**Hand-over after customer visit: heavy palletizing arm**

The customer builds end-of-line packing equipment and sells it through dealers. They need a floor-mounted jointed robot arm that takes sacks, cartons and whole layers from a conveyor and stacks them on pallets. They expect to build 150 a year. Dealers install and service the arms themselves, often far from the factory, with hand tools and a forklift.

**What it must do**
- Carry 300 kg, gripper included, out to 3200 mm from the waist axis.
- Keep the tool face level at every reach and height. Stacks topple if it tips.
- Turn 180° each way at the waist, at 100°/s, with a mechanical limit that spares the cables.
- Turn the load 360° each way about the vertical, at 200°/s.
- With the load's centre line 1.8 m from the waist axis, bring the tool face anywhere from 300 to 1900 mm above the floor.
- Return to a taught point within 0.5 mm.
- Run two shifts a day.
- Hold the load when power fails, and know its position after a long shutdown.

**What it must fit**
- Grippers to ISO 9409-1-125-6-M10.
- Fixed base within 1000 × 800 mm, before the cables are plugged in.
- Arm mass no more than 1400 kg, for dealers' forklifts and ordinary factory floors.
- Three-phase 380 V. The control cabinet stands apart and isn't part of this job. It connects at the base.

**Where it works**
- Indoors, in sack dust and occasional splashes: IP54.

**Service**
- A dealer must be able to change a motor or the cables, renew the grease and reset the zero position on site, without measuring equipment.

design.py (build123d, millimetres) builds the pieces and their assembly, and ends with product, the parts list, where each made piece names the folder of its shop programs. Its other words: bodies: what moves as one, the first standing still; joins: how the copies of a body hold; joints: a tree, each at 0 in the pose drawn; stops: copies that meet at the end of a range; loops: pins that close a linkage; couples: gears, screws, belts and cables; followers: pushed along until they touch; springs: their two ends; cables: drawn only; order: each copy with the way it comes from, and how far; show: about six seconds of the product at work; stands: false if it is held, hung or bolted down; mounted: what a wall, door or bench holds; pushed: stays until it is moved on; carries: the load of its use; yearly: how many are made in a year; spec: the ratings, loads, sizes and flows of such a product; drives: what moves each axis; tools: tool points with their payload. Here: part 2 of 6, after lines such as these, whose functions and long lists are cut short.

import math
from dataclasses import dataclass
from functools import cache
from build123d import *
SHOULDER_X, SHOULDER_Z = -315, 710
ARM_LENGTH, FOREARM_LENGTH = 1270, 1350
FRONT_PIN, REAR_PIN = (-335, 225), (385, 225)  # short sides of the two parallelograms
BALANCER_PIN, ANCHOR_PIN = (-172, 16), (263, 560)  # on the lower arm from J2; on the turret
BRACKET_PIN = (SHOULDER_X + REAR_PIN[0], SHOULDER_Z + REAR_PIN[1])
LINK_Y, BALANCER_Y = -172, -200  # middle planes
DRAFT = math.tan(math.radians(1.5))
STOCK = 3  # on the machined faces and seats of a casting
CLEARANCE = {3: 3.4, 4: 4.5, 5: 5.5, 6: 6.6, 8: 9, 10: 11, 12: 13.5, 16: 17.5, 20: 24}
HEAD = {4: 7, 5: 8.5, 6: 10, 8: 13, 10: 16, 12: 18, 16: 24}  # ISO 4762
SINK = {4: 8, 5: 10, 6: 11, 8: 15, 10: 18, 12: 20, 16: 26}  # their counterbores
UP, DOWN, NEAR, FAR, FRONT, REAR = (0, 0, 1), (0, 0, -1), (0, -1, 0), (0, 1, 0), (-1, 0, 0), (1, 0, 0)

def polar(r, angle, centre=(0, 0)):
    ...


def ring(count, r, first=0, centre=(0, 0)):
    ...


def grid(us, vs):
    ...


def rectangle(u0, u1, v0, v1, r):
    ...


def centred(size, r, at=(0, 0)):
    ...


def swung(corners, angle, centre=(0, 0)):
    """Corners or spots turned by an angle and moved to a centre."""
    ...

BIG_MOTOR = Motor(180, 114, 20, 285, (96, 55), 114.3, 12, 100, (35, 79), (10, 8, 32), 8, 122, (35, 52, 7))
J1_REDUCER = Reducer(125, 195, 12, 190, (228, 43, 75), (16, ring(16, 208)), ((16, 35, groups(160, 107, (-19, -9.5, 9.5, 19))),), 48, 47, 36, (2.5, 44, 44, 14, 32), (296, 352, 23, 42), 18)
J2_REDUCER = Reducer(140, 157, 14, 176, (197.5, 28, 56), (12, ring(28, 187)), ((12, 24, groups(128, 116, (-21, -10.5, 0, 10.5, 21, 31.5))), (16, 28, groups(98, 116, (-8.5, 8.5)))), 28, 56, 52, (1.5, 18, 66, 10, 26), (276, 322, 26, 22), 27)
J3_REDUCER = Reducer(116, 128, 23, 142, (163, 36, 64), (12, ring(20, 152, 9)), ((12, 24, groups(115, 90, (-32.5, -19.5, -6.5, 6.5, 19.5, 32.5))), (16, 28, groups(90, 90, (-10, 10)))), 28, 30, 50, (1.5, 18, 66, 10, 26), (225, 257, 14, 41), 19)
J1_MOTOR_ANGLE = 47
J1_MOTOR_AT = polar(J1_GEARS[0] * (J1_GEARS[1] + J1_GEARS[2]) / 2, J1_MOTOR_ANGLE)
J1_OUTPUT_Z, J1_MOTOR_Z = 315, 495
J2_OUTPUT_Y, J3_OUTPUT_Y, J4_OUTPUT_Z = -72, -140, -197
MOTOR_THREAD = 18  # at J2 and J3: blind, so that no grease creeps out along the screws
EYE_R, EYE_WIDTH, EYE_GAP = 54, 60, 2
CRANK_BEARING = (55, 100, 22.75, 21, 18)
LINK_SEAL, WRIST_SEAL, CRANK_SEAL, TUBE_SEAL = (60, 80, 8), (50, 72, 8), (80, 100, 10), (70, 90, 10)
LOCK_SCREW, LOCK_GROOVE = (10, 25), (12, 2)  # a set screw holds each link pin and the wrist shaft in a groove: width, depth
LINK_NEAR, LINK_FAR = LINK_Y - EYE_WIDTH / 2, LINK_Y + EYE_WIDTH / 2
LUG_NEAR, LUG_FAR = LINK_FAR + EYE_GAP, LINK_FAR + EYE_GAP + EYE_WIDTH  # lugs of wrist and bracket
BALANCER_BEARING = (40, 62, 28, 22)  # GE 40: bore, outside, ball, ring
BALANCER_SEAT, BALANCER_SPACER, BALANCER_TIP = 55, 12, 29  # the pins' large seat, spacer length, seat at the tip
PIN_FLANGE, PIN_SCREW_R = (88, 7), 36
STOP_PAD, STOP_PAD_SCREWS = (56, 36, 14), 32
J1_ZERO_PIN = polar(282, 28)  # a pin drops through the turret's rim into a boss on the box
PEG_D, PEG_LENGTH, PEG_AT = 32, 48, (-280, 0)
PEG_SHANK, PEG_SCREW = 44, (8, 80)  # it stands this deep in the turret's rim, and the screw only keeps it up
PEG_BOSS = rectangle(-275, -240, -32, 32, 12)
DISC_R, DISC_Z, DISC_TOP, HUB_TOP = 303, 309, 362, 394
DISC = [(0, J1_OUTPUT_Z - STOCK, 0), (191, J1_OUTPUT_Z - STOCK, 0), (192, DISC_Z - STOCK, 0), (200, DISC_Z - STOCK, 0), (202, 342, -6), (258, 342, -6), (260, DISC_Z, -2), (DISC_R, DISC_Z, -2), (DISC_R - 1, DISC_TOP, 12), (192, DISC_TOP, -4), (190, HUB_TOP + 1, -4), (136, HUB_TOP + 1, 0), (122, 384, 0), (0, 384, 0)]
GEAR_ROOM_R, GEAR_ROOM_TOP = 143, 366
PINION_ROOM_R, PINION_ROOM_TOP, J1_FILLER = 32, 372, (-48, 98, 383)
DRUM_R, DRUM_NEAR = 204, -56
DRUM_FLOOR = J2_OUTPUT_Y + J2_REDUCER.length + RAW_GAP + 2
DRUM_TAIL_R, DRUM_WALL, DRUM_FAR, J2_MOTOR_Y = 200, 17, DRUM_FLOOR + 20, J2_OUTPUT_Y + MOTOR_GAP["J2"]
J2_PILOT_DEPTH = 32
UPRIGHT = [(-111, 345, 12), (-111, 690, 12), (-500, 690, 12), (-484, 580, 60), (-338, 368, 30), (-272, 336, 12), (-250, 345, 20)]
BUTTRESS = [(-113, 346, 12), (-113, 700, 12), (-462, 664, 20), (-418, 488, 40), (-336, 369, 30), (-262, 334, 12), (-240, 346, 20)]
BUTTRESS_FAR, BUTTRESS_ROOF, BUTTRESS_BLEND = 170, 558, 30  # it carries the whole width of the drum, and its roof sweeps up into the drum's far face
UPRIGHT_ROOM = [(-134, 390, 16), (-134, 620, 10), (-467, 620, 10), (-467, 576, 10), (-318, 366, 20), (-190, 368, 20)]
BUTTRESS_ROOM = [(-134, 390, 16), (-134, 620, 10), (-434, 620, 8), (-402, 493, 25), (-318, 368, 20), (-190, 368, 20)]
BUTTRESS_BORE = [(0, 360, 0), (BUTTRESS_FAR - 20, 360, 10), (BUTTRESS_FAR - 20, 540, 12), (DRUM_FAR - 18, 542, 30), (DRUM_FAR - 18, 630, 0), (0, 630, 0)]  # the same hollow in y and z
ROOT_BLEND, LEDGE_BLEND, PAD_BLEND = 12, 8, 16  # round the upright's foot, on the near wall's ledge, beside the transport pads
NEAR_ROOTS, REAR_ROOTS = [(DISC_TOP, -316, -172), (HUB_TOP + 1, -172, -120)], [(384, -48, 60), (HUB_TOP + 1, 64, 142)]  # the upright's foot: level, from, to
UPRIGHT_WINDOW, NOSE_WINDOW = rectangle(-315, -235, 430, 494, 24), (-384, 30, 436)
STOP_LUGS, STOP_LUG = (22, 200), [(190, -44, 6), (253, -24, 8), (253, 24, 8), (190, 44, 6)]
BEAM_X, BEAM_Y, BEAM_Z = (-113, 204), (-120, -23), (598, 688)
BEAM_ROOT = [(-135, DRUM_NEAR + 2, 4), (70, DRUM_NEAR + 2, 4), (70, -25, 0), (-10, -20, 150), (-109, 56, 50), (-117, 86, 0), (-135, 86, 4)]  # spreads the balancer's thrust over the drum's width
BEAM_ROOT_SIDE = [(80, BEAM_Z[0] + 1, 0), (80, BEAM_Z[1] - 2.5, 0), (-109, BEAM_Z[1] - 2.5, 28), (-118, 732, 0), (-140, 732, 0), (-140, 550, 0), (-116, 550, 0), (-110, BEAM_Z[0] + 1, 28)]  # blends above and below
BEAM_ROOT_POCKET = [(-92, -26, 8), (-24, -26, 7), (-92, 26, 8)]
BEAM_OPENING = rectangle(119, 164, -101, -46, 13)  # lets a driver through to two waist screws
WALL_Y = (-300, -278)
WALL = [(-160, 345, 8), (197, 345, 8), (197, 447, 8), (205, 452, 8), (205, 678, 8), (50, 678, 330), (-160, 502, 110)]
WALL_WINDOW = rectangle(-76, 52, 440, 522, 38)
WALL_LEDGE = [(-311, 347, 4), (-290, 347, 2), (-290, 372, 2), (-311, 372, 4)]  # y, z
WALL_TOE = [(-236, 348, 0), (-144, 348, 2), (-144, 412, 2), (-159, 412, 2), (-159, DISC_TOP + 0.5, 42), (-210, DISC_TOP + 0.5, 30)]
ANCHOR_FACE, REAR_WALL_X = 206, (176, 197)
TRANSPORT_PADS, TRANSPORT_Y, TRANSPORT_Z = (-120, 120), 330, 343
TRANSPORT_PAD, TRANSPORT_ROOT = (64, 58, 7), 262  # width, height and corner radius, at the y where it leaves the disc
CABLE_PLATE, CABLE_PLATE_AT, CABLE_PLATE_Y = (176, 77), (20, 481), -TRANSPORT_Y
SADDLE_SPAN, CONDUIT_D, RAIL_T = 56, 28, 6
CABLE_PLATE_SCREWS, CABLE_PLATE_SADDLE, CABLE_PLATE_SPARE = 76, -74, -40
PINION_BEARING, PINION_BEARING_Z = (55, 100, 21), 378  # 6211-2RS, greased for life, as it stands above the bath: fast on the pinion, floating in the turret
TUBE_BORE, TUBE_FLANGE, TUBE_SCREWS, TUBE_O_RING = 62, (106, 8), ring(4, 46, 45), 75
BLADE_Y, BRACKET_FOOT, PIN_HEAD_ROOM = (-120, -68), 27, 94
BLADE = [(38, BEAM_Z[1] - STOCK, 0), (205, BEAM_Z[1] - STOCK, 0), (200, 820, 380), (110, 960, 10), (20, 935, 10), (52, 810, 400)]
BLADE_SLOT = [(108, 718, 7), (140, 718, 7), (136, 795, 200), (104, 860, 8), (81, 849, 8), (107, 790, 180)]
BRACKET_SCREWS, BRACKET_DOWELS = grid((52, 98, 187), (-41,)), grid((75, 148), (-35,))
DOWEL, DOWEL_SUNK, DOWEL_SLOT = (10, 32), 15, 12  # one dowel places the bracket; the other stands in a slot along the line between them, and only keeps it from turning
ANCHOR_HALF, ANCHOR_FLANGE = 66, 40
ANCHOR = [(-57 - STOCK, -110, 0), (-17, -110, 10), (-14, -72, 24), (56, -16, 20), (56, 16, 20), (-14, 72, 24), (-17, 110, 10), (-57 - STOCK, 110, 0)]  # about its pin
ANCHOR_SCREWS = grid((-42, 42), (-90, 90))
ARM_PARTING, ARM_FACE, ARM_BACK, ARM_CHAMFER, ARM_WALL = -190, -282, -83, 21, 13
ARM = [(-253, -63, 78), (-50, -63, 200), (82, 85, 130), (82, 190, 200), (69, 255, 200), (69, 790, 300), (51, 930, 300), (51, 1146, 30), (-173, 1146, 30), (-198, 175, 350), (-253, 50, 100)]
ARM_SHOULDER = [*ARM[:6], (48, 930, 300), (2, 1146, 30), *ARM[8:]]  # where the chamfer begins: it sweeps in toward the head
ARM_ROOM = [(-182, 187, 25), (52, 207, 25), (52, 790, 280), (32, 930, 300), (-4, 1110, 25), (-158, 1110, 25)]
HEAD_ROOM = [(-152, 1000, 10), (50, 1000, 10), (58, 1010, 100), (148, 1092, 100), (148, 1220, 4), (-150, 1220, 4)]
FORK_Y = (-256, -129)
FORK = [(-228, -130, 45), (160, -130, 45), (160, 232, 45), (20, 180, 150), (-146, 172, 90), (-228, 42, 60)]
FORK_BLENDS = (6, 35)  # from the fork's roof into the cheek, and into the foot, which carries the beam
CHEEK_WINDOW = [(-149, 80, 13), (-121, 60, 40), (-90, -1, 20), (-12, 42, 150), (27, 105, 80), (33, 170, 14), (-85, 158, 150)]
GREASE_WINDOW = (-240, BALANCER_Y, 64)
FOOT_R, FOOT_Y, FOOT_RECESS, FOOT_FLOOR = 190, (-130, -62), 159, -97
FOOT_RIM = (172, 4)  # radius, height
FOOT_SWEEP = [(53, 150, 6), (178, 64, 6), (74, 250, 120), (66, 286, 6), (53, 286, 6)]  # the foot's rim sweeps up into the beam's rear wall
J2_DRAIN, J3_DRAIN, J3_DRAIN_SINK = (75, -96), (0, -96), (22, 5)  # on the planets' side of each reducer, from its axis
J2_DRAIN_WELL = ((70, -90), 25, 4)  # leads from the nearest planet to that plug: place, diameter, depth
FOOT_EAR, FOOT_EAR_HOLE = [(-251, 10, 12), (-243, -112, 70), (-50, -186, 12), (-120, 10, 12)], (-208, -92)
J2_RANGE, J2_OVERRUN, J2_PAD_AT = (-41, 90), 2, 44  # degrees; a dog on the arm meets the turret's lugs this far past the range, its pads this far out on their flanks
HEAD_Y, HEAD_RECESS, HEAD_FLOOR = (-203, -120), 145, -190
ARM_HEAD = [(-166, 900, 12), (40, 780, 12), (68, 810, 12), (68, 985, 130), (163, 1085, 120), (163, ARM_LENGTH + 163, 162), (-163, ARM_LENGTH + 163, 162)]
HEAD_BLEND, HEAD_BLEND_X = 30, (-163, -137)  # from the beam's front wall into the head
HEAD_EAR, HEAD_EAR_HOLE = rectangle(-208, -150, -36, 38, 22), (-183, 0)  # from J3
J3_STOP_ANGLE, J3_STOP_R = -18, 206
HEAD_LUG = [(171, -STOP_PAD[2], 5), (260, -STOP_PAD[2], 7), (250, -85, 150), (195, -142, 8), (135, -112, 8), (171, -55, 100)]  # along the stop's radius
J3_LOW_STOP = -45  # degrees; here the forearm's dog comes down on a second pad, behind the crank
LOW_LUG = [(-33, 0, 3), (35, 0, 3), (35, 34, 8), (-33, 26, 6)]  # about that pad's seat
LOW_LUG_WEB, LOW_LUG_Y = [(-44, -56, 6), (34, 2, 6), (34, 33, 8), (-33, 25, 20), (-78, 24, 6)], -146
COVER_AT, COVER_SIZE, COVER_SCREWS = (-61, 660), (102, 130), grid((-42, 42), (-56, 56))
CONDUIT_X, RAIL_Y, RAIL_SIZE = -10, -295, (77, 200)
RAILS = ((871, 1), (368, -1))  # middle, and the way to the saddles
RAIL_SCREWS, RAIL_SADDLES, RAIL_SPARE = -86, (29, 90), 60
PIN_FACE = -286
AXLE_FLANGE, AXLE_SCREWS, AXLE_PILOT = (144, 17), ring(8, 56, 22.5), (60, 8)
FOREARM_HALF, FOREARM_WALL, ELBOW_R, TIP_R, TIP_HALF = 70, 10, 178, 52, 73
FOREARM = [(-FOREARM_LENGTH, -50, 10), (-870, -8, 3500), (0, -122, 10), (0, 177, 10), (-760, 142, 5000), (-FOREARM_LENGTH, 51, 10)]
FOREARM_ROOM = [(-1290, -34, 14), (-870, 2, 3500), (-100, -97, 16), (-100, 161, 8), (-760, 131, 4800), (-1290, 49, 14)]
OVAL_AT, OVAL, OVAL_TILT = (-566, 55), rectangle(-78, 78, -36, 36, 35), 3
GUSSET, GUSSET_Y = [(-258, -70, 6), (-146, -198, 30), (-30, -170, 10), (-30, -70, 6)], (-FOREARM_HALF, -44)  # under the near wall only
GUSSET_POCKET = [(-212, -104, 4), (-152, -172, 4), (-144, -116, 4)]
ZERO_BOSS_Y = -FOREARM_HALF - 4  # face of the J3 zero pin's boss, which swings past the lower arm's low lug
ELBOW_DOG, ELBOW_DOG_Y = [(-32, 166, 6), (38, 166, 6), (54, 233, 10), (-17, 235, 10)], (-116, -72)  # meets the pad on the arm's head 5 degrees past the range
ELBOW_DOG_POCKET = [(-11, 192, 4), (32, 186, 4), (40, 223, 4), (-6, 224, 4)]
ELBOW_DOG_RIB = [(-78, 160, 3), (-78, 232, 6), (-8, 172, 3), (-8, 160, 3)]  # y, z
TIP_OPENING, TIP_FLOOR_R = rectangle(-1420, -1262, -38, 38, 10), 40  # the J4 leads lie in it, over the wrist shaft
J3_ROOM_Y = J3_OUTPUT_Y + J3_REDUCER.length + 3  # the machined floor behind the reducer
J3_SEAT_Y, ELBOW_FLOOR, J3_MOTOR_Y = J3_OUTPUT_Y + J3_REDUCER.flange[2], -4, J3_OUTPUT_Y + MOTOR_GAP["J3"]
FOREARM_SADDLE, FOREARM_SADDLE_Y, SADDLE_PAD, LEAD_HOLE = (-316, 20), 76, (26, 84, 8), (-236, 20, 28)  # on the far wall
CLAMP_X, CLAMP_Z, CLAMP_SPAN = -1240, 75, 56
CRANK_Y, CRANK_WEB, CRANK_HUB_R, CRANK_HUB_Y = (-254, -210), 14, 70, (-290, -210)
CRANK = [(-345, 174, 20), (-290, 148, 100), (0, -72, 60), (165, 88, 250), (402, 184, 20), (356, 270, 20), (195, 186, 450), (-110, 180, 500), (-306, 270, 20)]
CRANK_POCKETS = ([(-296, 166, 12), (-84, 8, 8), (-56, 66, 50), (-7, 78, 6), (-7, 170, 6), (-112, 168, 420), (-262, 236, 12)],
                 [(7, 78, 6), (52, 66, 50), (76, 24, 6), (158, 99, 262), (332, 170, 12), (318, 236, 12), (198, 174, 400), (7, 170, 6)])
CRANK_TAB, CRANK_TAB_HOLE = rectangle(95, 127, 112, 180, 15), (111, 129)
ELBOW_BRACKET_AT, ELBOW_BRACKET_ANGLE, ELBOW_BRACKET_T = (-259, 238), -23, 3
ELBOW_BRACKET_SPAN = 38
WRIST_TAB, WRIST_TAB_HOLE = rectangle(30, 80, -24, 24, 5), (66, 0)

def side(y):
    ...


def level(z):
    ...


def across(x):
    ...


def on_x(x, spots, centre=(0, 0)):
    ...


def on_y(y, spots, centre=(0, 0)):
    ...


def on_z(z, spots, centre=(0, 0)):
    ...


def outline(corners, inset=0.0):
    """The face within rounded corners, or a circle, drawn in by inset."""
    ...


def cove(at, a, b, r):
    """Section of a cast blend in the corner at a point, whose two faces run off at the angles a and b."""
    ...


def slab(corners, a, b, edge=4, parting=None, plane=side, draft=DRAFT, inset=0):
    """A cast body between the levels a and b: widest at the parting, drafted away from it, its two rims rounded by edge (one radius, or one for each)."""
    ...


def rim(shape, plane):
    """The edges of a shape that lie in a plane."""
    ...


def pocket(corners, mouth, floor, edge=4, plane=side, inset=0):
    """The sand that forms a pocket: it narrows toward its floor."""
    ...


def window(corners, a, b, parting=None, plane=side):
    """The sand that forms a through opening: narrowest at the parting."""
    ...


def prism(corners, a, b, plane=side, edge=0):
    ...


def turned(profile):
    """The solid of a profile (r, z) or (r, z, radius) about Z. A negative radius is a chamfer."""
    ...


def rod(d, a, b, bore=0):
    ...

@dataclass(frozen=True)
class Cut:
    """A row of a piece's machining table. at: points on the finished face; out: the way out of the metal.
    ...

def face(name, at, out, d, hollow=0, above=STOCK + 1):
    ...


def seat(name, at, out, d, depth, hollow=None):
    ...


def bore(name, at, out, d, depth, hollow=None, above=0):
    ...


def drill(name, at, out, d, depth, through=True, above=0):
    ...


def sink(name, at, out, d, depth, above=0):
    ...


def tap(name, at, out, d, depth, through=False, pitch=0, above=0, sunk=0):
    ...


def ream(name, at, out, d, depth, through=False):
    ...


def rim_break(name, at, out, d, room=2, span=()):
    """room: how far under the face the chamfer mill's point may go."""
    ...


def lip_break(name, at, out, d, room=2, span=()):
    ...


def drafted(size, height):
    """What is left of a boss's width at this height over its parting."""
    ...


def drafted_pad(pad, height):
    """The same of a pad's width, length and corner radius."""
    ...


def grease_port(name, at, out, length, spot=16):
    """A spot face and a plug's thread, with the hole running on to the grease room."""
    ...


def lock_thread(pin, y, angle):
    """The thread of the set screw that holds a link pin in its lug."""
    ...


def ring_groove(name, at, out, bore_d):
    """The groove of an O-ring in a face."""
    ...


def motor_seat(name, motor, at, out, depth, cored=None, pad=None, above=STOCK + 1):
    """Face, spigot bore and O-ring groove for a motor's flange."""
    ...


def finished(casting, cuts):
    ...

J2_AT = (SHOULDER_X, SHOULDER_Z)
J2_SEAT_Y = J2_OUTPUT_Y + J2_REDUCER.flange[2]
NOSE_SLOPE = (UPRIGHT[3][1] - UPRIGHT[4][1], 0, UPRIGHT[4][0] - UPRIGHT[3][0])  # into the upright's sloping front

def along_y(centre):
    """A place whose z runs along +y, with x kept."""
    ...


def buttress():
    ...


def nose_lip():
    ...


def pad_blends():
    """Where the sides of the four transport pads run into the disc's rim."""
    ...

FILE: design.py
@cache
def turret_outside():
    with BuildPart() as turret:
        add(turned(DISC))
        add(slab(PEG_BOSS, DISC_Z + 2, DISC_TOP - 10, (4, 0), plane=level))
        # upright and shoulder drum
        add(slab(UPRIGHT, DRUM_NEAR + 1, 24, 6, DRUM_NEAR + 20))
        add(buttress())
        add(along_y(J2_AT) * turned([(0, DRUM_NEAR), (DRUM_R, DRUM_NEAR, -2), (DRUM_TAIL_R, DRUM_FAR, -6), (122, DRUM_FAR), (115, J2_MOTOR_Y + STOCK), (0, J2_MOTOR_Y + STOCK)]))
        for angle in STOP_LUGS:
            add(slab(swung(STOP_LUG, angle, J2_AT), DRUM_NEAR + 2, 2, 3))
            add(pocket(swung([(208, -26, 4), (243, -15, 4), (243, 15, 4), (208, 26, 4)], angle, J2_AT), DRUM_NEAR, DRUM_NEAR + 16, 2), mode=Mode.SUBTRACT)
        add(prism((SHOULDER_X + FOOT_EAR_HOLE[0], SHOULDER_Z + FOOT_EAR_HOLE[1], 12), DRUM_NEAR + 2, DRUM_NEAR + 20))
        add(nose_lip())
        add([prism(cove((DRUM_NEAR + 1, z), 90, 180, ROOT_BLEND), *run, across) for z, *run in NEAR_ROOTS])
        add([prism(cove((BUTTRESS[0][0] - DRAFT * max(run), z), 0, 90, ROOT_BLEND), *run) for z, *run in REAR_ROOTS])
        # beam for the link bracket, open below
        add(prism(rectangle(BEAM_Y[0], BEAM_Y[1], BEAM_Z[0], BEAM_Z[1] - 2, 6), *BEAM_X, across, 3))
        add(prism(rectangle(DRUM_NEAR + 3, BEAM_Y[1] - 1, BEAM_Z[0] + 2, BEAM_Z[1] - 4, 5), BEAM_X[0] - 30, BEAM_X[0] + 10, across))
        add(prism(BEAM_ROOT, 540, 740, level) & prism(BEAM_ROOT_SIDE, DRUM_NEAR, DRUM_FAR))
        add(prism(rectangle(30, BEAM_X[1] + 12, BEAM_Y[0] + 1, BEAM_Y[1] - 1, 8), BEAM_Z[1] - 28, BEAM_Z[1] + STOCK, level))
        add(pocket(rectangle(BEAM_X[0] + 24, REAR_WALL_X[0], BEAM_Y[0] + 16, BEAM_Y[1] - 16, 12), BEAM_Z[0] - 1, BEAM_Z[1] - 34, 8, level), mode=Mode.SUBTRACT)
        add(pocket(BEAM_ROOT_POCKET, BEAM_Z[0] - 1, BEAM_Z[1] - 28, 2, level), mode=Mode.SUBTRACT)
        add(prism(BEAM_OPENING, BEAM_Z[0], BEAM_Z[1] + 5, level), mode=Mode.SUBTRACT)
        # the balancer's box: near wall, floor and rear wall
        add(slab(WALL, *WALL_Y, 5))
        add(prism(WALL_LEDGE, *TRANSPORT_PADS, across))
        add(prism(cove((WALL_Y[0], WALL_LEDGE[2][1] - 1), 90, 180, LEDGE_BLEND), TRANSPORT_PADS[0] - 22, TRANSPORT_PADS[1] + 22, across))
        add(prism(cove((REAR_WALL_X[0], BEAM_Y[0]), 180, 270, ROOT_BLEND - 2), BEAM_Z[0] + 4, BEAM_Z[1] - 18, level))
        add(prism(WALL_TOE, WALL_Y[1] - 6, -170) & (rod(2 * DISC_R - 4, 340, 420, 2 * DISC_R - 50) + prism(rectangle(-159.5, -140, WALL_Y[0], -240, 2), 340, 420, level)))
        add(prism(rectangle(-156, 193, WALL_Y[0] + 6, -215, 6), 346, DISC_TOP - 1, level))
        add(prism([(WALL_Y[0] + 3, 350, 6), (-60, 350, 6), (-60, 560, 30), (BEAM_Y[1] - 3, 600, 10), (BEAM_Y[1] - 3, 674, 6), (WALL_Y[0] + 3, 674, 6)], REAR_WALL_X[0], REAR_WALL_X[1] - 2, across, 3))
        add(prism(rectangle(BALANCER_Y - ANCHOR_HALF - 2, BALANCER_Y + ANCHOR_HALF + 2, ANCHOR_PIN[1] - 112, ANCHOR_PIN[1] + 112, 8), REAR_WALL_X[0] - 4, ANCHOR_FACE + STOCK, across, (0, 2 * STOCK)))  # rounded, so that facing leaves no square edge
        add(prism(rectangle(BALANCER_Y - 55, BALANCER_Y + 55, ANCHOR_PIN[1] - 56, ANCHOR_PIN[1] + 89, 54), 160, 220, across), mode=Mode.SUBTRACT)
        add(window(WALL_WINDOW, WALL_Y[0] - 1, WALL_Y[1] + 1), mode=Mode.SUBTRACT)
        for _, _, z in CABLE_PLATE_POSTS:
            add(slab((CABLE_PLATE_POSTS[0][0], z, 11), CABLE_PLATE_Y - STOCK, WALL_Y[0] + 4, 0, 0))
        for x, way in grid(TRANSPORT_PADS, (-1, 1)):
            add(slab(centred(TRANSPORT_PAD[:2], TRANSPORT_PAD[2], (x, TRANSPORT_Z)), way * (TRANSPORT_Y + STOCK), way * TRANSPORT_ROOT, (0, 3), 0))
        add(pad_blends())
        # pedestal of the waist motor
        with Locations(J1_MOTOR_AT):
            add(turned([(0, 350), (66, 350), (66, 452), (84, 468), (0, 468)]))
            add(prism(swung(rectangle(-87.5, 87.5, -87.5, 87.5, 26), J1_MOTOR_ANGLE), 466, J1_MOTOR_Z + STOCK, level))
    return turret.part


@cache
def turret_rooms():
    """Gear room of the waist, reducer room of the shoulder, and the hollow of the upright."""
    with BuildPart() as gears:
        add(turned([(0, 280), (GEAR_ROOM_R, 280), (GEAR_ROOM_R, GEAR_ROOM_TOP, -5), (62, GEAR_ROOM_TOP), (58, GEAR_ROOM_TOP - STOCK), (TUBE_SEAL[0] / 2 - STOCK, GEAR_ROOM_TOP - STOCK), (TUBE_SEAL[0] / 2 - STOCK, 400), (0, 400)]))
        with Locations(J1_MOTOR_AT):
            add(turned([(0, 280), (PINION_ROOM_R - STOCK, 280), (PINION_ROOM_R - STOCK, PINION_ROOM_TOP), (PINION_BEARING[1] / 2 - STOCK, PINION_ROOM_TOP), (PINION_BEARING[1] / 2 - STOCK, 520), (0, 520)]))
    flange_r, pilot_r, spigot_r = J2_REDUCER.flange[0] + 1 - STOCK, J2_REDUCER.case_r - STOCK, BIG_MOTOR.spigot / 2 - STOCK
    relief = [(pilot_r, J2_SEAT_Y + J2_PILOT_DEPTH - 12), (DRUM_TAIL_R - DRUM_WALL, J2_SEAT_Y + J2_PILOT_DEPTH + 26), (DRUM_TAIL_R - DRUM_WALL, DRUM_FLOOR, -6)]
    shoulder = along_y(J2_AT) * turned([(0, DRUM_NEAR - 2), (flange_r, DRUM_NEAR - 2), (flange_r, J2_SEAT_Y - STOCK), (pilot_r, J2_SEAT_Y - STOCK), *relief, (spigot_r, DRUM_FLOOR), (spigot_r, J2_MOTOR_Y + 10), (0, J2_MOTOR_Y + 10)])
    with BuildPart() as hollow:
        add(prism(UPRIGHT_ROOM, DRUM_NEAR + 16, 9))
        add(prism(BUTTRESS_ROOM, 0, BUTTRESS_FAR) & prism(BUTTRESS_BORE, -500, 0, across))
        add(along_y(J2_AT) * turned([(0, DRUM_NEAR), (DRUM_R + 1, DRUM_NEAR), (DRUM_TAIL_R, DRUM_FAR - 3, -8), (0, DRUM_FAR - 3)]), mode=Mode.SUBTRACT)
        add(prism(UPRIGHT_WINDOW, DRUM_NEAR - 5, 0))
        add(prism(rectangle(-24, 24, -42, 42, 23), -20, 40, Plane(NOSE_WINDOW, x_dir=FAR, z_dir=NOSE_SLOPE).offset))
    return gears.part, shoulder, hollow.part


CABLE_PLATE_POSTS = on_y(CABLE_PLATE_Y, grid((CABLE_PLATE_SCREWS,), (-SADDLE_SPAN / 2, SADDLE_SPAN / 2)), CABLE_PLATE_AT)
J1_OUTPUT_BOLTS = J1_REDUCER.output_bolts[0][2]
HUB_SEATS = on_z(HUB_TOP, [*J1_OUTPUT_BOLTS[3::-1], *J1_OUTPUT_BOLTS[:3:-1]])  # clockwise; the last lies close under the shoulder drum
PEG_SEAT_Z, PINION_SEAT_Z = DISC_Z + 1, PINION_BEARING_Z + PINION_BEARING[2] + 2
J1_MOTOR_BOLTS = on_z(J1_MOTOR_Z, ring(4, BIG_MOTOR.bolt_r, J1_MOTOR_ANGLE + 45, J1_MOTOR_AT))
J2_MOTOR_BOLTS = on_y(J2_MOTOR_Y, ring(4, BIG_MOTOR.bolt_r, 45), J2_AT)
TRANSPORT_FACE = drafted_pad(TRANSPORT_PAD, TRANSPORT_Y - TRANSPORT_ROOT)
TURRET_CUTS = [
    face("underside", [(0, 0, DISC_Z)], DOWN, 410, 2 * (J1_REDUCER.output_r - STOCK - 2)),
    rim_break("underside", [(0, 0, DISC_Z)], DOWN, 2 * DISC[3][0] + 0.3),
    face("waist face", [(0, 0, J1_OUTPUT_Z)], DOWN, 2 * (J1_REDUCER.output_r - STOCK - 1.5), 2 * GEAR_ROOM_R - 4),
    seat("waist pilot", [(0, 0, DISC_Z)], DOWN, 2 * J1_REDUCER.output_r, J1_OUTPUT_Z - DISC_Z),
    bore("pinion room", on_z(J1_OUTPUT_Z, [J1_MOTOR_AT]), DOWN, 2 * PINION_ROOM_R, PINION_ROOM_TOP + 1 - J1_OUTPUT_Z),
    face("tube face", [(0, 0, GEAR_ROOM_TOP)], DOWN, 126, TUBE_SEAL[0] - 8),
    seat("tube seat", [(0, 0, GEAR_ROOM_TOP)], DOWN, TUBE_SEAL[0], 20),
    ring_groove("tube O-ring", (0, 0, GEAR_ROOM_TOP), DOWN, TUBE_O_RING),
    tap("tube screws", on_z(GEAR_ROOM_TOP, TUBE_SCREWS), DOWN, 5, 10),
    drill("waist screws", on_z(J1_OUTPUT_Z, J1_OUTPUT_BOLTS), DOWN, CLEARANCE[16], HUB_TOP + 2 - J1_OUTPUT_Z),
    face("stop peg's face", on_z(PEG_SEAT_Z, [PEG_AT]), DOWN, PEG_D + 4, above=2),
    seat("stop peg", on_z(PEG_SEAT_Z, [PEG_AT]), DOWN, PEG_D, PEG_SHANK, 0),
    tap("peg screw", on_z(PEG_SEAT_Z + PEG_SHANK, [PEG_AT]), DOWN, PEG_SCREW[0], 14, True),
    ream("J1 zero pin", on_z(DISC_Z, [J1_ZERO_PIN]), DOWN, 12, DISC_TOP - DISC_Z, True),
    sink("waist screw seats", HUB_SEATS[:-1], UP, HEAD[16] + 1, 0, 2),
    sink("waist screw seat by the drum", HUB_SEATS[-1:], UP, 34, 0, 5),
    *motor_seat("J1", BIG_MOTOR, (*J1_MOTOR_AT, J1_MOTOR_Z), UP, 8, PINION_BEARING[1], 2 * BIG_MOTOR.corner + 1),
    tap("J1 motor screws", J1_MOTOR_BOLTS, UP, 12, J1_MOTOR_Z - 465, True),
    bore("pinion bearing's way in", on_z(J1_MOTOR_Z - 8, [J1_MOTOR_AT]), UP, PINION_BEARING[1] + 5, J1_MOTOR_Z - 8 - PINION_SEAT_Z, PINION_BEARING[1] - 2 * STOCK - 2),
    seat("pinion bearing", on_z(PINION_SEAT_Z, [J1_MOTOR_AT]), UP, PINION_BEARING[1], PINION_SEAT_Z - PINION_BEARING_Z + 1),
    face("bracket pad", [(123, sum(BEAM_Y) / 2, BEAM_Z[1])], UP, (196, 106)),
    tap("bracket screws", on_z(BEAM_Z[1], BRACKET_SCREWS), UP, 16, 25),
    ream("bracket dowels", on_z(BEAM_Z[1], BRACKET_DOWELS), UP, DOWEL[0], DOWEL_SUNK + 1),
    bore("J2 flange room", on_y(DRUM_NEAR, [J2_AT]), NEAR, 2 * J2_REDUCER.flange[0] + 2, J2_SEAT_Y - DRUM_NEAR - STOCK - 1),
    face("J2 reducer face", on_y(J2_SEAT_Y, [J2_AT]), NEAR, 2 * J2_REDUCER.flange[0] + 2, 2 * (J2_REDUCER.case_r - STOCK - 1)),
    seat("J2 reducer pilot", on_y(J2_SEAT_Y, [J2_AT]), NEAR, 2 * J2_REDUCER.case_r, J2_PILOT_DEPTH),
    tap("J2 reducer screws", on_y(J2_SEAT_Y, J2_REDUCER.case_bolts[1], J2_AT), NEAR, 12, 24),
    ream("J2 zero pin", on_y(DRUM_NEAR + 2, [FOOT_EAR_HOLE], J2_AT), NEAR, 12, 20),
    face("cable plate posts", CABLE_PLATE_POSTS, NEAR, 26),
    tap("cable plate screws", CABLE_PLATE_POSTS, NEAR, 8, 16),
    *motor_seat("J2", BIG_MOTOR, (SHOULDER_X, J2_MOTOR_Y, SHOULDER_Z), FAR, 8, pad=2 * BIG_MOTOR.corner + 8),
    tap("J2 motor screws", J2_MOTOR_BOLTS, FAR, 12, MOTOR_THREAD),
    *[cut for out in (NEAR, FAR) for pads in [on_y(out[1] * TRANSPORT_Y, grid(TRANSPORT_PADS, (TRANSPORT_Z,)))] for cut in (
        face("transport pads", pads, out, (72, 66)), tap("transport threads", pads, out, 16, 30), rim_break("transport pads", pads, out, TRANSPORT_FACE), lip_break("transport threads", pads, out, 16))],
    face("anchor face", [(ANCHOR_FACE, BALANCER_Y, ANCHOR_PIN[1])], REAR, (2 * ANCHOR_HALF + 12, 232)),
    tap("anchor screws", on_x(ANCHOR_FACE, ANCHOR_SCREWS, (BALANCER_Y, ANCHOR_PIN[1])), REAR, 16, 35, True),
    *grease_port("J1 filler", [J1_FILLER], UP, 20),
    *grease_port("J2 filler", on_y(DRUM_FAR - 1, [(0, 140)], J2_AT), FAR, 22),
]


def make_turret():
    return finished(turret_outside() - turret_rooms(), TURRET_CUTS)


@cache
def bracket_casting():
    parting = sum(BLADE_Y) / 2
    with BuildPart() as bracket:
        add(prism([(u, v - 20 * (r == 0), r or 14) for u, v, r in BLADE], *BLADE_Y, edge=0) & slab([(u, v - 20 * (r == 0), r or 14) for u, v, r in BLADE], *BLADE_Y, 9))
        split(bisect_by=level(BEAM_Z[1] - STOCK), keep=Keep.TOP)
        add(slab(rectangle(32, 212, BEAM_Z[1] - STOCK - 1, BEAM_Z[1] + BRACKET_FOOT + 1, 3), BLADE_Y[0] + 16, BEAM_Y[1] - 2, (2, 2), parting, draft=DRAFT * 0.7))
        add(slab((*BRACKET_PIN, EYE_R), LUG_NEAR - STOCK, BLADE_Y[1] + 1, 0, parting))
        add(window(BLADE_SLOT, BLADE_Y[0] - 1, BLADE_Y[1] + 1), mode=Mode.SUBTRACT)
        add(window((*BRACKET_PIN, LINK_SEAL[0] / 2 - STOCK - 1), LUG_NEAR - 5, BLADE_Y[1] + 5, parting), mode=Mode.SUBTRACT)
    return bracket.part


BRACKET_CUTS = [
    face("lug, near face", on_y(LUG_NEAR, [BRACKET_PIN]), NEAR, 2 * EYE_R + 4, LINK_SEAL[0] - 10),
    rim_break("lug", on_y(LUG_NEAR, [BRACKET_PIN]), NEAR, drafted(2 * EYE_R, LUG_NEAR - sum(BLADE_Y) / 2)),
    bore("pin head room", on_y(BLADE_Y[1] + 1, [BRACKET_PIN]), FAR, PIN_HEAD_ROOM, BLADE_Y[1] + 1 - LUG_FAR, LINK_SEAL[0] - 10),
    lip_break("pin head room", on_y(BLADE_Y[1] + 1, [BRACKET_PIN]), FAR, PIN_HEAD_ROOM),
    seat("pin bore", on_y(LUG_FAR, [BRACKET_PIN]), FAR, LINK_SEAL[0], EYE_WIDTH + 1, LINK_SEAL[0] - 10),
    face("sole", [(122, sum(BEAM_Y) / 2, BEAM_Z[1])], DOWN, (192, 110), above=STOCK + 2),
    drill("screws", on_z(BEAM_Z[1], BRACKET_SCREWS), DOWN, CLEARANCE[16], BRACKET_FOOT + 2),
    ream("dowel", on_z(BEAM_Z[1], BRACKET_DOWELS[:1]), DOWN, DOWEL[0], DOWEL[1] - DOWEL_SUNK + 1),  # blind, so that the dowels are shut in
    Cut("dowel slot", "slot", on_z(BEAM_Z[1], BRACKET_DOWELS[1:]), DOWN, (DOWEL_SLOT, DOWEL[0]), DOWEL[1] - DOWEL_SUNK + 1),
    sink("screw seats", on_z(BEAM_Z[1] + BRACKET_FOOT - 1, BRACKET_SCREWS), UP, SINK[16], 0, 3),
    lock_thread(BRACKET_PIN, (LUG_NEAR + LUG_FAR) / 2, 60),
]


def make_link_bracket():
    return finished(bracket_casting(), BRACKET_CUTS)


def balancer_pin_cuts(pin, mouth, out):
    """Seats of a balancer pin that comes in at y = mouth: the large one, the spacer's face, and the small one at its tip."""
    floor = BALANCER_Y - out[1] * (BALANCER_BEARING[2] / 2 + BALANCER_SPACER)
    return [face("pin flange", on_y(mouth, [pin]), out, PIN_FLANGE[0] + 12),
            seat("pin seat", on_y(mouth, [pin]), out, BALANCER_SEAT, abs(floor - mouth), 0),
            seat("pin tip", on_y(floor, [pin]), out, BALANCER_BEARING[0], BALANCER_TIP + 1, 0),
            tap("pin screws", on_y(mouth, ring(4, PIN_SCREW_R), pin), out, 6, 12)]


@cache
def anchor_outside():
    with BuildPart() as anchor:
        add(slab([(u - 12 * (r == 0), v, r or 9) for u, v, r in ANCHOR], BALANCER_Y - ANCHOR_HALF, BALANCER_Y + ANCHOR_HALF, 5))
        split(bisect_by=across(ANCHOR[0][0]), keep=Keep.TOP)
        add(slab((0, 0, PIN_FLANGE[0] / 2 + 2), BALANCER_Y + ANCHOR_HALF - 8, BALANCER_Y + ANCHOR_HALF + 2 + STOCK, 0, BALANCER_Y))
    return anchor.part


@cache
def anchor_room():
    return prism([(-90, -58, 6), (-20, -54, 30), (43, -24, 24), (43, 24, 24), (-20, 56, 30), (-90, 66, 6)], BALANCER_Y - 24, BALANCER_Y + 26, edge=2)


ANCHOR_PIN_FACE = BALANCER_Y + ANCHOR_HALF + 2
ANCHOR_CUTS = [
    face("sole", [(ANCHOR_FACE - ANCHOR_PIN[0], BALANCER_Y, 0)], FRONT, (2 * ANCHOR_HALF + 10, 230)),
    drill("screws", on_x(ANCHOR_FACE - ANCHOR_PIN[0], ANCHOR_SCREWS, (BALANCER_Y, 0)), FRONT, CLEARANCE[16], 30),
    sink("screw seats", on_x(ANCHOR_FACE - ANCHOR_PIN[0] + ANCHOR_FLANGE, ANCHOR_SCREWS, (BALANCER_Y, 0)), REAR, SINK[16], 16, 12),
    *balancer_pin_cuts((0, 0), ANCHOR_PIN_FACE, FAR),
    drill("knock-out hole", [(0, BALANCER_Y - ANCHOR_HALF, 0)], NEAR, 18, 12),
]


def make_balancer_anchor():
    return finished(anchor_outside() - anchor_room(), ANCHOR_CUTS)


# ---------------------------------------------------------------- lower arm

J3_AT = (0, ARM_LENGTH)
RAIL_POSTS = [(CONDUIT_X + u, z + way * RAIL_SCREWS) for z, way in RAILS for u in (-SADDLE_SPAN / 2, SADDLE_SPAN / 2)]
ARM_DOG_PAD_Y, HEAD_PAD_Y = -32, -100


def shoulder_pad(end):
    """Seat of the pad that lies flat on a lug of the turret, past one end of J2's range."""
    way = 2 * end - 1
    root, tip = (Vector(p) for p in on_y(ARM_DOG_PAD_Y, swung([(u, way * v) for u, v, _ in STOP_LUG[:2]], STOP_LUGS[end] - J2_RANGE[end] - way * J2_OVERRUN)))
    along = (tip - root).normalized()
    out = along.cross(Vector(FAR)) * way
    return Plane(root + along * J2_PAD_AT - out * STOP_PAD[2], x_dir=along, z_dir=out)

def elbow_pad():
    """Seat of the pad that the front of the forearm's dog lies flat on, past the low end of J3's range."""
    root, tip = (Vector(p) for p in on_y(HEAD_PAD_Y, swung([ELBOW_DOG[0][:2], ELBOW_DOG[3][:2]], -J3_LOW_STOP, J3_AT)))
    along = (tip - root).normalized()
    out = along.cross(Vector(NEAR))
    return Plane((root + tip) / 2 - out * STOP_PAD[2], x_dir=along, z_dir=out)


def about_pad(corners, pad):
    return swung(corners, math.degrees(math.atan2(pad.x_dir.Z, pad.x_dir.X)), (pad.origin.X, pad.origin.Z))


STOP_PADS = [
    shoulder_pad(1), shoulder_pad(0),
    Plane(on_y(HEAD_PAD_Y, swung([(J3_STOP_R, -STOP_PAD[2])], J3_STOP_ANGLE, J3_AT))[0], x_dir=on_y(0, [polar(1, J3_STOP_ANGLE)])[0], z_dir=on_y(0, [polar(1, J3_STOP_ANGLE + 90)])[0]),
    elbow_pad(),
]
ARM_DOG = [(p.X, p.Z, 3) for pad, way in zip(STOP_PADS, (1, -1)) for u in (way, -way) for p in [pad.origin + pad.x_dir * u * (STOP_PAD[0] / 2 + 4)]]


@cache
def arm_outside():
    crease = ARM_FACE + ARM_CHAMFER
    with BuildPart() as arm:
        # the chamfered beam, which ends below in a fork for the balancer
        loft([side(ARM_BACK) * outline(ARM, DRAFT * (ARM_BACK - ARM_PARTING)), side(ARM_PARTING) * outline(ARM),
              side(crease) * outline(ARM_SHOULDER, DRAFT * (ARM_PARTING - crease)), side(ARM_FACE) * outline(ARM_SHOULDER, ARM_CHAMFER + 2)], ruled=True)
        fillet(rim(arm.part, side(ARM_FACE)) + rim(arm.part, side(ARM_BACK)), 8)
        add(prism([(HEAD_Y[1] - 2, 1068, 40), (ARM_BACK + 5, 975, 0), (ARM_BACK + 5, 1200, 0), (HEAD_Y[1] - 2, 1200, 0)], -200, 100, across), mode=Mode.SUBTRACT)
        add(prism(FORK, *FORK_Y, edge=FORK_BLENDS), mode=Mode.SUBTRACT)
        add(window(CHEEK_WINDOW, ARM_FACE - 1, FORK_Y[0] + 8, FORK_Y[0] + 8), mode=Mode.SUBTRACT)
        add(prism(rectangle(-27, 27, -34, 34, 26), -30, 30, Plane(GREASE_WINDOW, x_dir=FAR, z_dir=(-1, 0, 0.4)).offset), mode=Mode.SUBTRACT)
        # foot, on the shoulder reducer
        add(slab((0, 0, FOOT_R), FOOT_Y[0], FOOT_Y[1] + STOCK, (4, 0), FOOT_Y[0]))
        add(slab((0, 0, FOOT_RIM[0]), FOOT_Y[0] - FOOT_RIM[1], FOOT_Y[0] + 2, (2, 0), 0))
        add(slab(FOOT_SWEEP, FORK_Y[1], ARM_BACK, 4, FOOT_Y[0]))
        add(slab(FOOT_EAR, -104, FOOT_Y[1] - 2, 4, FOOT_Y[0]))
        add(pocket((0, 0, J2_REDUCER.output_r - STOCK), FOOT_Y[1] + STOCK + 1, J2_OUTPUT_Y + STOCK, 0), mode=Mode.SUBTRACT)
        add(pocket((0, 0, FOOT_RECESS), FOOT_Y[0] - FOOT_RIM[1] - 1, FOOT_FLOOR - 1, 5), mode=Mode.SUBTRACT)
        for k in range(3):
            add(slab(swung(rectangle(45, FOOT_RECESS + 8, -7, 7, 4), J2_REDUCER.first_crank + 120 * k), FOOT_Y[0] + 6, FOOT_FLOOR + 4, (3, 0), 0))
        add(slab((0, 0, 60), FOOT_Y[0] + 4, FOOT_FLOOR + 5, (4, 0), 0))
        add(pocket((0, 0, 46), FOOT_Y[0], FOOT_FLOOR - 3, 5), mode=Mode.SUBTRACT)
        add(slab((*BALANCER_PIN, 42), BALANCER_Y + 24, FOOT_FLOOR + 6, (3, 0), 0))
        add(slab((*BALANCER_PIN, 44), FORK_Y[0] - 4, BALANCER_Y - 26, (0, 3), ARM_FACE))
        add(slab((*BALANCER_PIN, PIN_FLANGE[0] / 2 + 2), PIN_FACE - STOCK, ARM_FACE + 6, 0, 0))
        add(prism(ARM_DOG, ARM_BACK - 10, ARM_DOG_PAD_Y + 21, edge=(0, 2)))
        # head, on the elbow reducer
        add(slab(ARM_HEAD, *HEAD_Y, 5, ARM_PARTING))
        add(prism(cove((HEAD_Y[0], ARM[7][1] - 1), 90, 182, HEAD_BLEND), *HEAD_BLEND_X, across))
        add(slab((*J3_AT, HEAD_RECESS - STOCK), ARM_FACE - 1, HEAD_FLOOR - STOCK, 0, ARM_FACE, draft=DRAFT / 2, inset=-1), mode=Mode.SUBTRACT)
        add(pocket((*J3_AT, J3_REDUCER.output_r - STOCK), HEAD_Y[1] + 1, J3_OUTPUT_Y + STOCK, 0), mode=Mode.SUBTRACT)
        add(slab(swung(HEAD_EAR, 0, J3_AT), HEAD_Y[1] - 17, HEAD_Y[1] - 1, 3, ARM_PARTING))
        add(prism(swung(HEAD_LUG, J3_STOP_ANGLE, J3_AT), HEAD_Y[1] - 18, HEAD_PAD_Y + 20, edge=3))
        add(prism(about_pad(LOW_LUG, STOP_PADS[3]), HEAD_Y[1] - 18, HEAD_PAD_Y + 20, edge=2))
        add(prism(about_pad(LOW_LUG_WEB, STOP_PADS[3]), LOW_LUG_Y, HEAD_Y[1] - 1, edge=3))
        # pad of the cover, posts of the conduit rails
        add(slab(swung(rectangle(-COVER_SIZE[0] / 2, COVER_SIZE[0] / 2, -COVER_SIZE[1] / 2, COVER_SIZE[1] / 2, 7), 0, COVER_AT), ARM_FACE - 2 - STOCK, ARM_FACE + 4, 0, 0))
        for post in RAIL_POSTS:
            add(slab((*post, 11), RAIL_Y - STOCK, ARM_FACE + 4, 0, 0))
    return arm.part


@cache
def arm_room():
    back, front = ARM_BACK - ARM_WALL, ARM_FACE + ARM_WALL
    with BuildPart() as room:
        loft([side(back) * outline(ARM_ROOM, 8), side(back - 8) * outline(ARM_ROOM), side(front + 20) * outline(ARM_ROOM), side(front) * outline(ARM_ROOM, 18)], ruled=True)
        add(prism([(HEAD_Y[1] - 2 - ARM_WALL, 1066, 0), (back + 5, 970, 0), (back + 5, 1200, 0), (HEAD_Y[1] - 2 - ARM_WALL, 1200, 0)], -200, 100, across), mode=Mode.SUBTRACT)
        add(prism(HEAD_ROOM, HEAD_FLOOR + ARM_WALL + 1, HEAD_Y[1] - ARM_WALL - 3) - prism((*J3_AT, J3_REDUCER.output_r + ARM_WALL), -300, 0))
        add(prism(rectangle(-140, -20, -246, -150, 25), 150, 270, level))
        add(prism((*BALANCER_PIN, 13), FORK_Y[0] - 11, -40))  # the pin is driven out through this
        add(prism(rectangle(-135, -45, -250, -204, 18), 1040, 1170, level))
        add(prism(swung(rectangle(-33, 33, -46, 46, 14), 0, COVER_AT), ARM_FACE - 30, front + 10))
    return room.part


def output_cuts(name, reducer, centre, output_y, seat_y, above):
    """Screw holes and head seats for a reducer's output."""
    return [cut for size, _, spots in reducer.output_bolts for cut in (
        drill(f"{name} M{size} screws", on_y(output_y, spots, centre), FAR, CLEARANCE[size], output_y - seat_y(size) + 2),
        sink(f"{name} M{size} seats", on_y(seat_y(size), spots, centre), NEAR, SINK[size], 0, above(size)))]


ARM_CUTS = [
    face("foot face", [(0, FOOT_Y[1], 0)], FAR, 2 * FOOT_R + 6, 2 * J2_REDUCER.output_r - 20),
    seat("J2 pilot", [(0, FOOT_Y[1], 0)], FAR, 2 * J2_REDUCER.output_r, FOOT_Y[1] - J2_OUTPUT_Y, 0),
    seat("J3 pilot", on_y(HEAD_Y[1], [J3_AT]), FAR, 2 * J3_REDUCER.output_r, HEAD_Y[1] - J3_OUTPUT_Y, 0),
    *output_cuts("J2", J2_REDUCER, (0, 0), J2_OUTPUT_Y, lambda size: FOOT_FLOOR, lambda size: 3),
    sink("J2 drain, well", on_y(J2_OUTPUT_Y, J2_DRAIN_WELL[:1]), FAR, *J2_DRAIN_WELL[1:]),
    *grease_port("J2 drain", on_y(FOOT_FLOOR, [J2_DRAIN]), NEAR, J2_OUTPUT_Y - FOOT_FLOOR),
    bore("head recess", on_y(ARM_FACE, [J3_AT]), NEAR, 2 * HEAD_RECESS, HEAD_FLOOR - STOCK - ARM_FACE),
    face("head floor", on_y(HEAD_FLOOR, [J3_AT]), NEAR, 2 * HEAD_RECESS),
    *output_cuts("J3", J3_REDUCER, J3_AT, J3_OUTPUT_Y, lambda size: HEAD_FLOOR + size, lambda size: size),
    *grease_port("J3 drain", on_y(HEAD_FLOOR + J3_DRAIN_SINK[1], [J3_DRAIN], J3_AT), NEAR, J3_OUTPUT_Y - HEAD_FLOOR, J3_DRAIN_SINK[0]),
    seat("axle pilot", on_y(HEAD_FLOOR, [J3_AT]), NEAR, *AXLE_PILOT, 0),
    tap("axle screws", on_y(HEAD_FLOOR, AXLE_SCREWS, J3_AT), NEAR, 10, 22),
    *balancer_pin_cuts(BALANCER_PIN, PIN_FACE, NEAR),
    rim_break("pin flange", on_y(PIN_FACE, [BALANCER_PIN]), NEAR, drafted(PIN_FLANGE[0] + 4, ARM_FACE + 6 - PIN_FACE)),
    *[lip_break(f"J3 M{size} seats", on_y(HEAD_FLOOR, spots, J3_AT), NEAR, SINK[size]) for size, _, spots in J3_REDUCER.output_bolts],
    face("cover pad", on_y(ARM_FACE - 2, [COVER_AT]), NEAR, (COVER_SIZE[0] + 8, COVER_SIZE[1] + 8)),
    rim_break("cover pad", on_y(ARM_FACE - 2, [COVER_AT]), NEAR, (*[drafted(size, 6) for size in COVER_SIZE], 7), 1.5),
    tap("cover screws", on_y(ARM_FACE - 2, COVER_SCREWS, COVER_AT), NEAR, 5, 9),
    face("rail posts", on_y(RAIL_Y, RAIL_POSTS), NEAR, 26),
    tap("rail screws", on_y(RAIL_Y, RAIL_POSTS), NEAR, 8, 14),
    ream("J2 zero pin", on_y(FOOT_Y[1] - 2, [FOOT_EAR_HOLE]), FAR, 12, 41, True),
    ream("J3 zero pin", on_y(HEAD_Y[1] - 1, [HEAD_EAR_HOLE], J3_AT), FAR, 10, 17, True),
    *[tap("stop pad screws", [tuple(pad.from_local_coords((u, 0, 0))) for u in (-STOP_PAD_SCREWS / 2, STOP_PAD_SCREWS / 2)], tuple(pad.z_dir), 6, 12) for pad in STOP_PADS],
]


def make_lower_arm():
    return finished(arm_outside() - arm_room(), ARM_CUTS)


# ---------------------------------------------------------------- forearm

TIP_AT = (-FOREARM_LENGTH, 0)
TIP_ZERO_PIN = (TIP_AT[0] + WRIST_TAB_HOLE[0], WRIST_TAB_HOLE[1])  # in line with the wrist's hole when the forearm is level


@cache
def forearm_outside():
    pilot_r, floor = J3_REDUCER.case_r - STOCK, J3_ROOM_Y - STOCK
    with BuildPart() as forearm:
        add(slab(FOREARM, -FOREARM_HALF, FOREARM_HALF, 7))
        add(slab((0, 0, ELBOW_R + 2), -FOREARM_HALF - 2, FOREARM_HALF + 2, 5))
        add(slab((0, 0, J3_REDUCER.flange[0] + 2), J3_SEAT_Y - STOCK, -60, 0, 0))
        add(slab((*TIP_AT, TIP_R + 2), -TIP_HALF - STOCK, TIP_HALF + STOCK, 0))
        add(slab((*HEAD_EAR_HOLE, 24), ZERO_BOSS_Y, -60, (3, 0), 0))
        add(slab(ELBOW_DOG, *ELBOW_DOG_Y, 4, ELBOW_DOG_Y[1]))
        add(prism(ELBOW_DOG_RIB, ELBOW_DOG[3][0] + 4, ELBOW_DOG[1][0] - 2, across))
        add(pocket(ELBOW_DOG_POCKET, ELBOW_DOG_Y[0] - 1, ELBOW_DOG_Y[0] + 14, 2), mode=Mode.SUBTRACT)
        add(slab(rectangle(CLAMP_X - 17, CLAMP_X + 17, 64, CLAMP_Z + STOCK, 4), -42, 42, 2))
        add(slab(centred(SADDLE_PAD[:2], SADDLE_PAD[2], FOREARM_SADDLE), FOREARM_HALF - 4, FOREARM_SADDLE_Y + STOCK, 0, 0))
        add(slab(GUSSET, *GUSSET_Y, (4, 0), GUSSET_Y[1]))
        add(pocket(GUSSET_POCKET, GUSSET_Y[0] - 1, GUSSET_Y[1] - 10, 2), mode=Mode.SUBTRACT)
        add(slab((0, 0, pilot_r), J3_SEAT_Y - 5, floor, (0, 3), J3_SEAT_Y - 5), mode=Mode.SUBTRACT)
        add(pocket((0, 0, 162), FOREARM_HALF + 3, ELBOW_FLOOR, 8), mode=Mode.SUBTRACT)
        add(slab((0, 0, BIG_MOTOR.corner + 1), ELBOW_FLOOR - 3, J3_MOTOR_Y + STOCK, 0, ELBOW_FLOOR - 3))
    return forearm.part


@cache
def forearm_rooms():
    with BuildPart() as room:
        add(slab(FOREARM_ROOM, FOREARM_WALL - FOREARM_HALF, FOREARM_HALF - FOREARM_WALL, 4))
        add(prism((0, 0, ELBOW_R - 2), -FOREARM_HALF, FOREARM_HALF), mode=Mode.SUBTRACT)
        add(prism((*TIP_ZERO_PIN, 12), -FOREARM_HALF, 21 - FOREARM_HALF), mode=Mode.SUBTRACT)
        add(prism(swung(OVAL, OVAL_TILT, OVAL_AT), -FOREARM_HALF - 30, FOREARM_HALF + 30))
        add(prism(TIP_OPENING, 20, 100, level) - prism((*TIP_AT, TIP_FLOOR_R), -FOREARM_HALF, FOREARM_HALF))
        add(prism(LEAD_HOLE, 40, FOREARM_HALF + 30))
    return room.part, prism((0, 0, BIG_MOTOR.spigot / 2 - STOCK), -60, 30), prism((*TIP_AT, WRIST_SEAL[0] / 2 - STOCK), -TIP_HALF - 30, TIP_HALF + 30)


J3_MOTOR_BOLTS = on_y(J3_MOTOR_Y, ring(4, BIG_MOTOR.bolt_r, 45))
CLAMP_SCREWS = on_z(CLAMP_Z, grid((CLAMP_X,), (-CLAMP_SPAN / 2, CLAMP_SPAN / 2)))
FOREARM_CUTS = [
    face("J3 reducer face", [(0, J3_SEAT_Y, 0)], NEAR, 2 * J3_REDUCER.flange[0] + 4, 2 * (J3_REDUCER.case_r - STOCK - 2)),
    *[rim_break("J3 reducer face", [(0, J3_SEAT_Y, 0)], NEAR, drafted(2 * J3_REDUCER.flange[0] + 4, J3_SEAT_Y + 60), span=span) for span in ((108, 168), (-168, 70))],  # between the dog and the ear
    seat("J3 reducer pilot", [(0, J3_SEAT_Y, 0)], NEAR, 2 * J3_REDUCER.case_r, 20),
    bore("J3 reducer room", [(0, J3_SEAT_Y + 20, 0)], NEAR, 2 * J3_REDUCER.case_r - 2, J3_ROOM_Y - STOCK - 1 - J3_SEAT_Y - 20, 2 * (J3_REDUCER.case_r - 2 * STOCK - 2)),
    face("J3 reducer floor", [(0, J3_ROOM_Y, 0)], NEAR, 2 * J3_REDUCER.case_r - 2, BIG_MOTOR.spigot - 2 * STOCK - 2),
    tap("J3 reducer screws", on_y(J3_SEAT_Y, J3_REDUCER.case_bolts[1]), NEAR, 12, 24),
    face("tip, near face", on_y(-TIP_HALF, [TIP_AT]), NEAR, 2 * TIP_R + 8, WRIST_SEAL[0] - 8),
    seat("wrist shaft", on_y(-TIP_HALF, [TIP_AT]), NEAR, WRIST_SEAL[0], 2 * TIP_HALF + 0.5),
    ream("J3 zero pin", on_y(ZERO_BOSS_Y, [HEAD_EAR_HOLE]), NEAR, 10, 9),
    ream("wrist zero pin", on_y(-FOREARM_HALF, [TIP_ZERO_PIN]), NEAR, 10, 12),
    *motor_seat("J3", BIG_MOTOR, (0, J3_MOTOR_Y, 0), FAR, 8),
    tap("J3 motor screws", J3_MOTOR_BOLTS, FAR, 12, MOTOR_THREAD),
    face("tip, far face", on_y(TIP_HALF, [TIP_AT]), FAR, 2 * TIP_R + 8, WRIST_SEAL[0] - 8),
    Cut("wrist shaft", "mouth", on_y(TIP_HALF, [TIP_AT]), FAR, WRIST_SEAL[0]),
    *grease_port("J3 filler", [(0, ELBOW_FLOOR - 1, 127)], FAR, 20),
    face("saddle pad", on_y(FOREARM_SADDLE_Y, [FOREARM_SADDLE]), FAR, (36, 94)),
    rim_break("saddle pad", on_y(FOREARM_SADDLE_Y, [FOREARM_SADDLE]), FAR, drafted_pad(SADDLE_PAD, FOREARM_SADDLE_Y - FOREARM_HALF + 4)),
    tap("saddle screws", on_y(FOREARM_SADDLE_Y, grid((0,), (-SADDLE_SPAN / 2, SADDLE_SPAN / 2)), FOREARM_SADDLE), FAR, 6, 17, True),
    face("clamp pad", [(CLAMP_X, 0, CLAMP_Z)], UP, (44, 94)),
    tap("clamp screws", CLAMP_SCREWS, UP, 6, 22, True),
    tap("lifting eye", [(-985, 0, 107)], UP, 12, 16, True, above=3),
    tap("shaft set screw", [(-FOREARM_LENGTH, 0, -TIP_R - 2)], DOWN, LOCK_SCREW[0], TIP_R + 2 - WRIST_SEAL[0] / 2 + LOCK_GROOVE[1], True),
]


def make_forearm():
    return finished(forearm_outside() - forearm_rooms(), FOREARM_CUTS)


# ---------------------------------------------------------------- bell crank and links

CRANK_LUG_Y = (LINK_NEAR - EYE_GAP - EYE_WIDTH, LINK_NEAR - EYE_GAP)
CRANK_PARTING = CRANK_Y[1] - CRANK_WEB / 2
ELBOW_BRACKET_SCREWS = swung(grid((-ELBOW_BRACKET_SPAN / 2, ELBOW_BRACKET_SPAN / 2), (0,)), ELBOW_BRACKET_ANGLE, ELBOW_BRACKET_AT)
GUIDE_PLANE = Plane(on_y(-232, swung([(14, 16)], ELBOW_BRACKET_ANGLE, ELBOW_BRACKET_AT))[0], x_dir=on_y(0, [polar(1, ELBOW_BRACKET_ANGLE)])[0], z_dir=on_y(0, [polar(1, ELBOW_BRACKET_ANGLE + 90)])[0])
GUIDE_SCREWS = grid((-15, 15), (0,))


@cache
def crank_casting():
    with BuildPart() as crank:
        add(slab(CRANK, *CRANK_Y, 3, CRANK_PARTING))
        for corners in CRANK_POCKETS:
            add(pocket(corners, CRANK_Y[0] - 1, CRANK_Y[1] - CRANK_WEB, 4), mode=Mode.SUBTRACT)
        add(slab(CRANK_TAB, CRANK_Y[1] - CRANK_WEB - 9, CRANK_Y[1] - 4, (3, 0), CRANK_PARTING))
        add(slab((0, 0, CRANK_HUB_R + 1), CRANK_HUB_Y[0] - STOCK, CRANK_HUB_Y[1] + STOCK, 0, CRANK_PARTING))
        add(window((0, 0, CRANK_BEARING[1] / 2 - 5 - STOCK), CRANK_HUB_Y[0] - 5, CRANK_HUB_Y[1] + 5, CRANK_PARTING), mode=Mode.SUBTRACT)
        for pin in (FRONT_PIN, REAR_PIN):
            add(slab((*pin, EYE_R + 1), CRANK_LUG_Y[0] - STOCK, CRANK_LUG_Y[1] + STOCK, 0, CRANK_PARTING))
            add(window((*pin, LINK_SEAL[0] / 2 - STOCK - 1), CRANK_LUG_Y[0] - 5, CRANK_LUG_Y[1] + 5, CRANK_PARTING), mode=Mode.SUBTRACT)
        add(slab(swung(rectangle(-30, 42, -12, 19.5, 5), ELBOW_BRACKET_ANGLE, ELBOW_BRACKET_AT), CRANK_LUG_Y[0] - STOCK + 1, CRANK_Y[1] - 2, (0, 2), CRANK_PARTING))
    return crank.part
